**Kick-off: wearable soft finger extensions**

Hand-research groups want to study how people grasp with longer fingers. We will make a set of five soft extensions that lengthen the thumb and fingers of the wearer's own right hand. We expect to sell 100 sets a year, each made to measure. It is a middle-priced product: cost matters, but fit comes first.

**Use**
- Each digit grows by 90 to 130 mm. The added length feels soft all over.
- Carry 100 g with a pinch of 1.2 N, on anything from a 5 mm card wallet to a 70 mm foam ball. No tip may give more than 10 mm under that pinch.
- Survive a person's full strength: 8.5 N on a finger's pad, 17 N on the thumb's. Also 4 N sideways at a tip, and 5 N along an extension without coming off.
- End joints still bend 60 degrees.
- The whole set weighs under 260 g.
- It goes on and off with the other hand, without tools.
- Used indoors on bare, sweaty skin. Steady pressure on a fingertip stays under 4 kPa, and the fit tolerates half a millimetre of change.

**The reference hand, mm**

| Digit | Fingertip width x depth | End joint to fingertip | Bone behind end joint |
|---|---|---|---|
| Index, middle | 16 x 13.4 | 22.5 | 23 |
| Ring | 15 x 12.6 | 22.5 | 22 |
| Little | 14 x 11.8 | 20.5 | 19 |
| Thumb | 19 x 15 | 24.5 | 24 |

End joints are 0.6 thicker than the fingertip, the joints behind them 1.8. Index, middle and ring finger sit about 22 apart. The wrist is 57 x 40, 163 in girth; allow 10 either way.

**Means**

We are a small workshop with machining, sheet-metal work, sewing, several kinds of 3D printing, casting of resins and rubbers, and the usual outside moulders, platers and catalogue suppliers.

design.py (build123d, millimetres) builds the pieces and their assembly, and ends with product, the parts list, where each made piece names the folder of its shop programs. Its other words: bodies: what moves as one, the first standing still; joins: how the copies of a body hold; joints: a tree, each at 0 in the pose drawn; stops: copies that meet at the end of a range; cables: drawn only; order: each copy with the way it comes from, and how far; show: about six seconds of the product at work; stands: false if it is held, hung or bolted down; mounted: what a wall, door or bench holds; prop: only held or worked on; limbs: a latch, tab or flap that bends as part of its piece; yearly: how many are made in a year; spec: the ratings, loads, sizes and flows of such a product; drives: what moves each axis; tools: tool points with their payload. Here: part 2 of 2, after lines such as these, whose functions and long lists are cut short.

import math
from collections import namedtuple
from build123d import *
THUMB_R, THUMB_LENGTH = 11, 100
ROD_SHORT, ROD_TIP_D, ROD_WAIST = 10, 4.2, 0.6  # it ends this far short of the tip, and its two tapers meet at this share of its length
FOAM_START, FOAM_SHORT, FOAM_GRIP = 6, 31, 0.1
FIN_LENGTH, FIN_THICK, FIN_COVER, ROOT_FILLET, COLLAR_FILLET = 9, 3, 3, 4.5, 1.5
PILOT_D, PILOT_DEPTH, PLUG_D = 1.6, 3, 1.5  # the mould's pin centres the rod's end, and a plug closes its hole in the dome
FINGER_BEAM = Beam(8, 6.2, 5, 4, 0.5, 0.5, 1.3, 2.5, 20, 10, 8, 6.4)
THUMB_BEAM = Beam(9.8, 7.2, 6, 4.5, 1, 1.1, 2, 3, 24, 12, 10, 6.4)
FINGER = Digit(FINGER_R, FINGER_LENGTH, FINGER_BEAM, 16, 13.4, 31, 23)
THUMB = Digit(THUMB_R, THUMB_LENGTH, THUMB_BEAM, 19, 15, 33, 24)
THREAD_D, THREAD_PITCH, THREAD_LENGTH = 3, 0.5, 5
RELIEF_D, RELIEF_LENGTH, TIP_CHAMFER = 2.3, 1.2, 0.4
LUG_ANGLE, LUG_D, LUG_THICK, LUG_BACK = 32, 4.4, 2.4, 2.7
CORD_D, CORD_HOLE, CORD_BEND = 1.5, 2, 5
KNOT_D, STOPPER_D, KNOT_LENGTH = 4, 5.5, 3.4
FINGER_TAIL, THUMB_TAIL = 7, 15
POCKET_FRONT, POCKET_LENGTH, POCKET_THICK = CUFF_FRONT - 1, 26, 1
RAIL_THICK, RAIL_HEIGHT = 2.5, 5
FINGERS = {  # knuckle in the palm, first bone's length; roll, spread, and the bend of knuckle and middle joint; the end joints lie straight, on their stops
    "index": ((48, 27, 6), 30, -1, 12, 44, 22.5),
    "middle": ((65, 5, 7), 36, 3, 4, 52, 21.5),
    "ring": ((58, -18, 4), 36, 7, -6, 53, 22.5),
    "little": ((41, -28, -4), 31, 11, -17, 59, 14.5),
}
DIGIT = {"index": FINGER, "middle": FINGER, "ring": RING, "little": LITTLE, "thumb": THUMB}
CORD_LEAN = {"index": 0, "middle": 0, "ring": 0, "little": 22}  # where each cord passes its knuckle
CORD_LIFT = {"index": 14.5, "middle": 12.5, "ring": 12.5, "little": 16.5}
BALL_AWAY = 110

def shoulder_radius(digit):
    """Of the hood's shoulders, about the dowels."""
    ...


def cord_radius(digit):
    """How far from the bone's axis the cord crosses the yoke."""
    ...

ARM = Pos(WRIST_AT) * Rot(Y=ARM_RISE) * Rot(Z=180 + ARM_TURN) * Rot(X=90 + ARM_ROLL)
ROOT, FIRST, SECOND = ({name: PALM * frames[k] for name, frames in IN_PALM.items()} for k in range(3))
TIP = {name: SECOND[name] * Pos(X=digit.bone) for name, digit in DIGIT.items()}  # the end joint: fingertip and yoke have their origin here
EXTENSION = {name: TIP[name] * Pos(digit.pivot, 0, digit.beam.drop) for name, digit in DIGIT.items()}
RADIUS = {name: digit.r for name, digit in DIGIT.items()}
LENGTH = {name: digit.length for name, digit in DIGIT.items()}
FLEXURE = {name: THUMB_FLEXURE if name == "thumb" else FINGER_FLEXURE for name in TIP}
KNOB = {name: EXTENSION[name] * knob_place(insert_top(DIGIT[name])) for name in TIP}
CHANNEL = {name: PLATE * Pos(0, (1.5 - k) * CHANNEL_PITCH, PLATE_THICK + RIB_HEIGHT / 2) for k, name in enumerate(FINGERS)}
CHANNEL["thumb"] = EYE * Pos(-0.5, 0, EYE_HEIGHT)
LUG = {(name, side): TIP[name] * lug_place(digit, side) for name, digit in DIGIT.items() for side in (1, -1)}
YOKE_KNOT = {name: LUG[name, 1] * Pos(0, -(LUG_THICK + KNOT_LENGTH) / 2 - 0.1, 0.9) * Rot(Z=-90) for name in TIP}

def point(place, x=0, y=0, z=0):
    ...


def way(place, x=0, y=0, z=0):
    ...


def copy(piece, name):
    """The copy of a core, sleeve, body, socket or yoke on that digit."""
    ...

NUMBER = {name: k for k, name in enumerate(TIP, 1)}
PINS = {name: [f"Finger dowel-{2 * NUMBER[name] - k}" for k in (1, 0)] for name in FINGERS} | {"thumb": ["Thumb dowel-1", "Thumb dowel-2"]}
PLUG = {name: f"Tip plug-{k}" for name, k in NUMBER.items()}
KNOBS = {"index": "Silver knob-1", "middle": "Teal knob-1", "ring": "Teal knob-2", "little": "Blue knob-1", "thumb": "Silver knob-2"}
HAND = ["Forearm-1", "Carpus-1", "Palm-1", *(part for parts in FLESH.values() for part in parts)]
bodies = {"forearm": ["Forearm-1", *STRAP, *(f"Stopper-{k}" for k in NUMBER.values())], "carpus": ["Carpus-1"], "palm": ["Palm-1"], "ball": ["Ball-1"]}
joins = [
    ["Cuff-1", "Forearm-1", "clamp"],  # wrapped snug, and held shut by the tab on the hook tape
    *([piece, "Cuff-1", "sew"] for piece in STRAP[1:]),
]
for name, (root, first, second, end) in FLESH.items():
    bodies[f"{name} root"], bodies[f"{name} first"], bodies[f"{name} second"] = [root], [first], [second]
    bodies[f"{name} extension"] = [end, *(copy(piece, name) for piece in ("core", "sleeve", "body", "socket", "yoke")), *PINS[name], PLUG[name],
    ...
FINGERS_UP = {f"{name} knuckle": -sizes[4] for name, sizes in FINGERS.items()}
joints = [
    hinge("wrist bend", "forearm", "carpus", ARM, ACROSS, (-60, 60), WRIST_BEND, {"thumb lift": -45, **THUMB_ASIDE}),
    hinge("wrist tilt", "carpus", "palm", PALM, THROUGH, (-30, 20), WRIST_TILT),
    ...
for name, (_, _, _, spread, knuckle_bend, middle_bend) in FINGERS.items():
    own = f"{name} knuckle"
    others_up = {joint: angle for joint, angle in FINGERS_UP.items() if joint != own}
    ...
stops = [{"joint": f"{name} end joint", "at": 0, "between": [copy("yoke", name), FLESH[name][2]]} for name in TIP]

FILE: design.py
limbs = [{"name": f"{name} flexure", "of": copy("core", name), "box": [[ROOT_FILLET, -RADIUS[name], -RADIUS[name]], [LENGTH[name], RADIUS[name], RADIUS[name] + 1]],
          "at": point(EXTENSION[name], ROOT_FILLET), "axis": way(EXTENSION[name], 0, -1), "range": [-FLEXURE[name], FLEXURE[name]], "holds_by": "load",
          "with": [copy("sleeve", name), copy("body", name), PLUG[name]], "after": {**FINGERS_UP, f"{name} knuckle": 0}} for name in TIP]


def taut(corners):
    """A cord that runs straight from corner to corner, each (body, place), and rounds them."""
    spots = [place.position for _, place in corners]
    runs = [b - a for a, b in zip(spots, spots[1:])]
    through = [(corners[0][0], spots[0], runs[0])]
    for (on, _), spot, before, after in zip(corners[1:], spots[1:], runs, runs[1:]):
        reach = max(CORD_BEND * math.tan(math.radians(before.get_angle(after)) / 2), 1.5)
        through += [(on, spot - before.normalized() * reach, before), (on, spot + after.normalized() * reach, after)]
    through.append((corners[-1][0], spots[-1], runs[-1]))
    return {"d": CORD_D, "finish": "white fabric", "through": [[on, list(spot), list(run.normalized())] for on, spot, run in through]}


def strand(name, side):
    """Half of a digit's cord, from its stopper on the cuff over the knuckle and through the lug on that side of the yoke."""
    lane, r, on = -side * CORD_D / 2, cord_radius(DIGIT[name]), f"{name} extension"
    path = [("forearm", CHANNEL[name] * Pos(-RAIL_THICK - KNOT_LENGTH / 2, lane))]
    if name == "thumb":
        path += [("forearm", CHANNEL[name] * Pos(4, lane))]
    else:
        path += [("forearm", CHANNEL[name] * Pos(POCKET_LENGTH + 3, lane)),
                 (f"{name} root", ROOT[name] * Rot(Y=FINGERS[name][4] / 2) * Rot(X=CORD_LEAN[name] + side * 16) * Pos(Z=CORD_LIFT[name]))]
    lug = LUG[name, side]
    return path + [(on, lug * Pos(0, -side * 7, 0.2)), (on, lug * Pos(Y=side * r * math.tan(math.radians(LUG_ANGLE / 2))))]


def cord(name):
    return taut(strand(name, 1) + strand(name, -1)[::-1])


def tail(name):
    """The free end beyond the knot that closes the cord."""
    return taut([(f"{name} extension", YOKE_KNOT[name] * Pos(Vector(0.45, 0.65, 0.65) * length)) for length in (0, THUMB_TAIL if name == "thumb" else FINGER_TAIL)])


def prong_tail():
    """The knot's other end on the thumb, which lies forward along the prong."""
    knot_at = YOKE_KNOT["thumb"] * Pos(Z=CORD_D / 2)
    prong = EXTENSION["thumb"] * Pos(-THUMB.pivot, -THUMB_BEAM.dowel_y, THUMB_BEAM.dowel_z + shoulder_radius(THUMB) + CORD_D / 2)
    return taut([("thumb extension", knot_at), ("thumb extension", prong)])


order = [{"put": HAND}]
for name in TIP:
    out, back = way(KNOB[name], 0, 0, 1), way(EXTENSION[name], -1)
    order += [{"group": name, "steps": [
        {"put": [copy("core", name)]},
        {"put": [copy("sleeve", name)], "from": way(EXTENSION[name], 0, 0, -1), "travel": 20},
        {"put": [f"Insert-{NUMBER[name]}"], "from": out, "travel": 10},
        {"put": [copy("body", name)], "from": way(EXTENSION[name], 1), "travel": LENGTH[name]},  # cast round core and sleeve, not slid on
        {"put": [copy("socket", name)], "from": back, "travel": 45},  # cast round the cup, not slid on
        {"put": [PLUG[name]], "from": way(EXTENSION[name], 1), "travel": 15},
        {"put": [KNOBS[name]], "from": out, "travel": 12},
        {"put": [f"Knob cap-{NUMBER[name]}"], "from": out, "travel": 12},  # cast on the head before the knob is fitted, not slid on
        {"put": PINS[name], "from": back, "travel": 15},
        {"put": [copy("yoke", name)], "from": back, "travel": 15}]},
        {"put": [f"@{name}"], "from": way(TIP[name], 1), "travel": 60}]
order += [{"group": "strap", "steps": [
    {"put": ["Cuff-1"]},
    {"put": ["Thumb eye-1"], "from": way(ARM, 0, 1), "travel": 10},
    {"put": ["Hook tape-1"], "from": way(ARM, -1), "travel": 30},  # this and the tab are sewn on while the cloth lies flat
    {"put": ["Tab-1"], "from": way(ARM, -1), "travel": 30}]},
    {"put": ["@strap"], "in_place": "wound"},
    # Plate and patch are sewn on, and the cords threaded and tied, before the set is put on
    {"put": ["Anchor plate-1"], "from": way(ARM, 0, 0, 1), "travel": 20},
    {"put": ["Pocket patch-1"], "from": way(ARM, 0, 0, 1), "travel": 20},
    {"put": [f"{piece}-{k}" for piece in ("Knot", "Stopper") for k in NUMBER.values()], "in_place": "tied"},
    {"put": ["Ball-1"], "from": way(EXTENSION["middle"], 1), "travel": BALL_AWAY}]


def all_fingers(joint, angle):
    return {f"{name} {joint}": angle for name in FINGERS}


PINCH = {**all_fingers("spread", 0), **all_fingers("knuckle", -9), **all_fingers("second joint", 21), **all_fingers("end joint", 0),
         "index spread": 3, "index knuckle": -8, "little spread": -1,
         "thumb lift": 0, "thumb sweep": 0, "thumb knuckle": 13, "thumb end joint": 0, **{f"{name} flexure": 2 for name in TIP}}
OPEN = {**dict.fromkeys(PINCH, 0), **all_fingers("knuckle", -40), **all_fingers("second joint", -14), **all_fingers("end joint", 12),
        "index spread": 6, "middle spread": 3, "ring spread": 0, "little spread": -3,
        "thumb lift": -22, "thumb sweep": 26, "thumb knuckle": -7, "thumb end joint": 6}


def pinch(name, newtons):
    """A force on the pad; 1.2 N is its share of holding 100 g, with a margin of two."""
    pad = point(EXTENSION[name], LENGTH[name] - RADIUS[name], 0, -RADIUS[name])
    return {"on": copy("body", name), "newtons": newtons, "way": way(EXTENSION[name], 0, 0, 1), "at": pad}


def made(folder, material, finish):
    return {"folder": folder, "material": material, "finish": finish}


def foam_tube(digit):
    across, length = digit.beam.foam_bore + 2 * digit.beam.foam_wall, digit.length - FOAM_SHORT - FOAM_START
    return {"bought": f"slit closed-cell PE foam tube {across:g} x {digit.beam.foam_bore}, cut to {length}", "material": "foam", "finish": "white plastic"}


KNOB_THREAD = {"threads": [{"male": True, "d": THREAD_D, "pitch": THREAD_PITCH, "from": [0, 0, -THREAD_LENGTH], "to": [0, 0, -RELIEF_LENGTH]}]}
WEARER = {"bought": "the wearer's right hand", "prop": True, "material": "silicone", "finish": "#d9a08c plastic"}

product = {
    "name": "Wearable soft finger extensions",
    "yearly": 100,
    "pieces": {
        "Finger core": made("finger_core", "PA12", "#fbeecb plastic"),
        "Ring core": made("ring_core", "PA12", "#fbeecb plastic"),
        "Little core": made("little_core", "PA12", "#fbeecb plastic"),
        "Thumb core": made("thumb_core", "PA12", "#fbeecb plastic"),
        # The sleeves' slits are drawn at one angle; they gape wider at the rod's thick end
        "Finger sleeve": foam_tube(FINGER),
        "Thumb sleeve": foam_tube(THUMB),
        "Finger body": made("finger_body", "silicone", "#f0eadd plastic"),
        "Thumb body": made("thumb_body", "silicone", "#f0eadd plastic"),
        "Finger socket": made("finger_socket", "silicone", "clear"),
        "Ring socket": made("ring_socket", "silicone", "clear"),
        "Little socket": made("little_socket", "silicone", "clear"),
        "Thumb socket": made("thumb_socket", "silicone", "clear"),
        "Finger yoke": made("finger_yoke", "PA12", "black plastic"),
        "Ring yoke": made("ring_yoke", "PA12", "black plastic"),
        "Little yoke": made("little_yoke", "PA12", "black plastic"),
        "Thumb yoke": made("thumb_yoke", "PA12", "black plastic"),
        "Silver knob": made("knob", "aluminium 6061-T6", "aluminium") | KNOB_THREAD,
        "Teal knob": made("knob", "aluminium 6061-T6", "#0f9aa0 anodised aluminium") | KNOB_THREAD,
        "Blue knob": made("knob", "aluminium 6061-T6", "#14309a anodised aluminium") | KNOB_THREAD,
        "Knob cap": made("knob_cap", "silicone", "clear"),
        "Cuff": made("cuff", "fabric", "black fabric"),
        "Tab": made("tab", "fabric", "black fabric"),
        "Hook tape": made("hook_tape", "fabric", "black fabric"),
        "Pocket patch": made("pocket_patch", "fabric", "black fabric"),
        "Anchor plate": made("anchor_plate", "PA12", "black plastic"),
        "Thumb eye": made("thumb_eye", "PA12", "black plastic"),
        "Insert": {"bought": "INSERT M3x5"},
        "Finger dowel": {"bought": f"ISO2338 {FINGER_BEAM.dowel}x{FINGER_BEAM.dowel_length}", "material": "stainless steel 303"},
        "Thumb dowel": {"bought": f"ISO2338 {THUMB_BEAM.dowel}x{THUMB_BEAM.dowel_length}", "material": "stainless steel 303"},
        "Tip plug": {"bought": f"silicone cord {PLUG_D} mm, cut to {ROD_SHORT + PILOT_DEPTH}", "material": "silicone", "finish": "#f0eadd plastic"},
        # The knots are tied in the cords themselves and are no pieces of their own
        "Knot": {"bought": "braided elastic cord 1.5 mm, knotted", "material": "fabric", "finish": "white fabric"},
        "Stopper": {"bought": "braided elastic cord 1.5 mm, doubled and knotted", "material": "fabric", "finish": "white fabric"},
        **{part.rpartition("-")[0]: WEARER for part in HAND},
        "Ball": {"bought": "foam stress ball", "prop": True, "material": "foam", "finish": "#3d2a78 plastic"},
    },
    "bodies": bodies,
    "joins": joins,
    "joints": joints,
    "stops": stops,
    "limbs": limbs,
    "drives": [],
    "tools": [{"on": copy("body", "thumb"), "at": point(EXTENSION["thumb"], THUMB_LENGTH - THUMB_R, 0, -THUMB_R), "payload_kg": 0.1}],
    # No supply rail, motor, brake, sensor or stop button: the set is passive. These cords pull on each extension itself, through its yoke, and keep
    # its saddle down. Of a pull of 5 N they take 1.5 and the sleeve's friction 0.6; the sealed socket holds the rest with a suction of 17 kPa.
    # They are elastic to 2.5 times their length: tied at 1.3 times in a grasp, they keep 1.05 on an open hand and reach 1.95 on a fist with the
    # wrist bent; a fully bent end joint adds 0.2, the thumb's 0.5.
    "cables": [*(cord(name) for name in TIP), *(tail(name) for name in TIP), prong_tail()],
    "order": order,
    "show": [
        {"move": {"wrist bend": 35, "wrist tilt": 12}, "seconds": 1},
        {"move": {"wrist bend": 0, "wrist tilt": -8}, "seconds": 1},
        {"move": {**OPEN, "wrist tilt": 0, "ball": 15}, "seconds": 0.8},
        {"move": {"ball": BALL_AWAY}, "seconds": 0.4},
        {"move": PINCH, "seconds": 1},
        {"move": OPEN, "seconds": 0.8},
        {"move": {"ball": 15}, "seconds": 0.4},
        {"move": {**dict.fromkeys(OPEN, 0), "ball": 0}, "seconds": 0.9},
    ],
    "stands": False,
    "mounted": ["Cuff-1"],  # nothing is bolted down: the wearer's arm carries the cuff
    "spec": {
        "grams": 211,
        # The working pinch, a finger's whole strength at this length, the thumb's against two such fingers, a pull along the extension and a push aside
        "loads": [pinch("thumb", 1.2), pinch("index", 1.2), pinch("ring", 8.5), pinch("thumb", 17),
                  {"on": copy("body", "middle"), "newtons": 5, "way": way(EXTENSION["middle"], 1)},
                  pinch("little", 4) | {"way": way(EXTENSION["little"], 0, 1)}],
    },
}
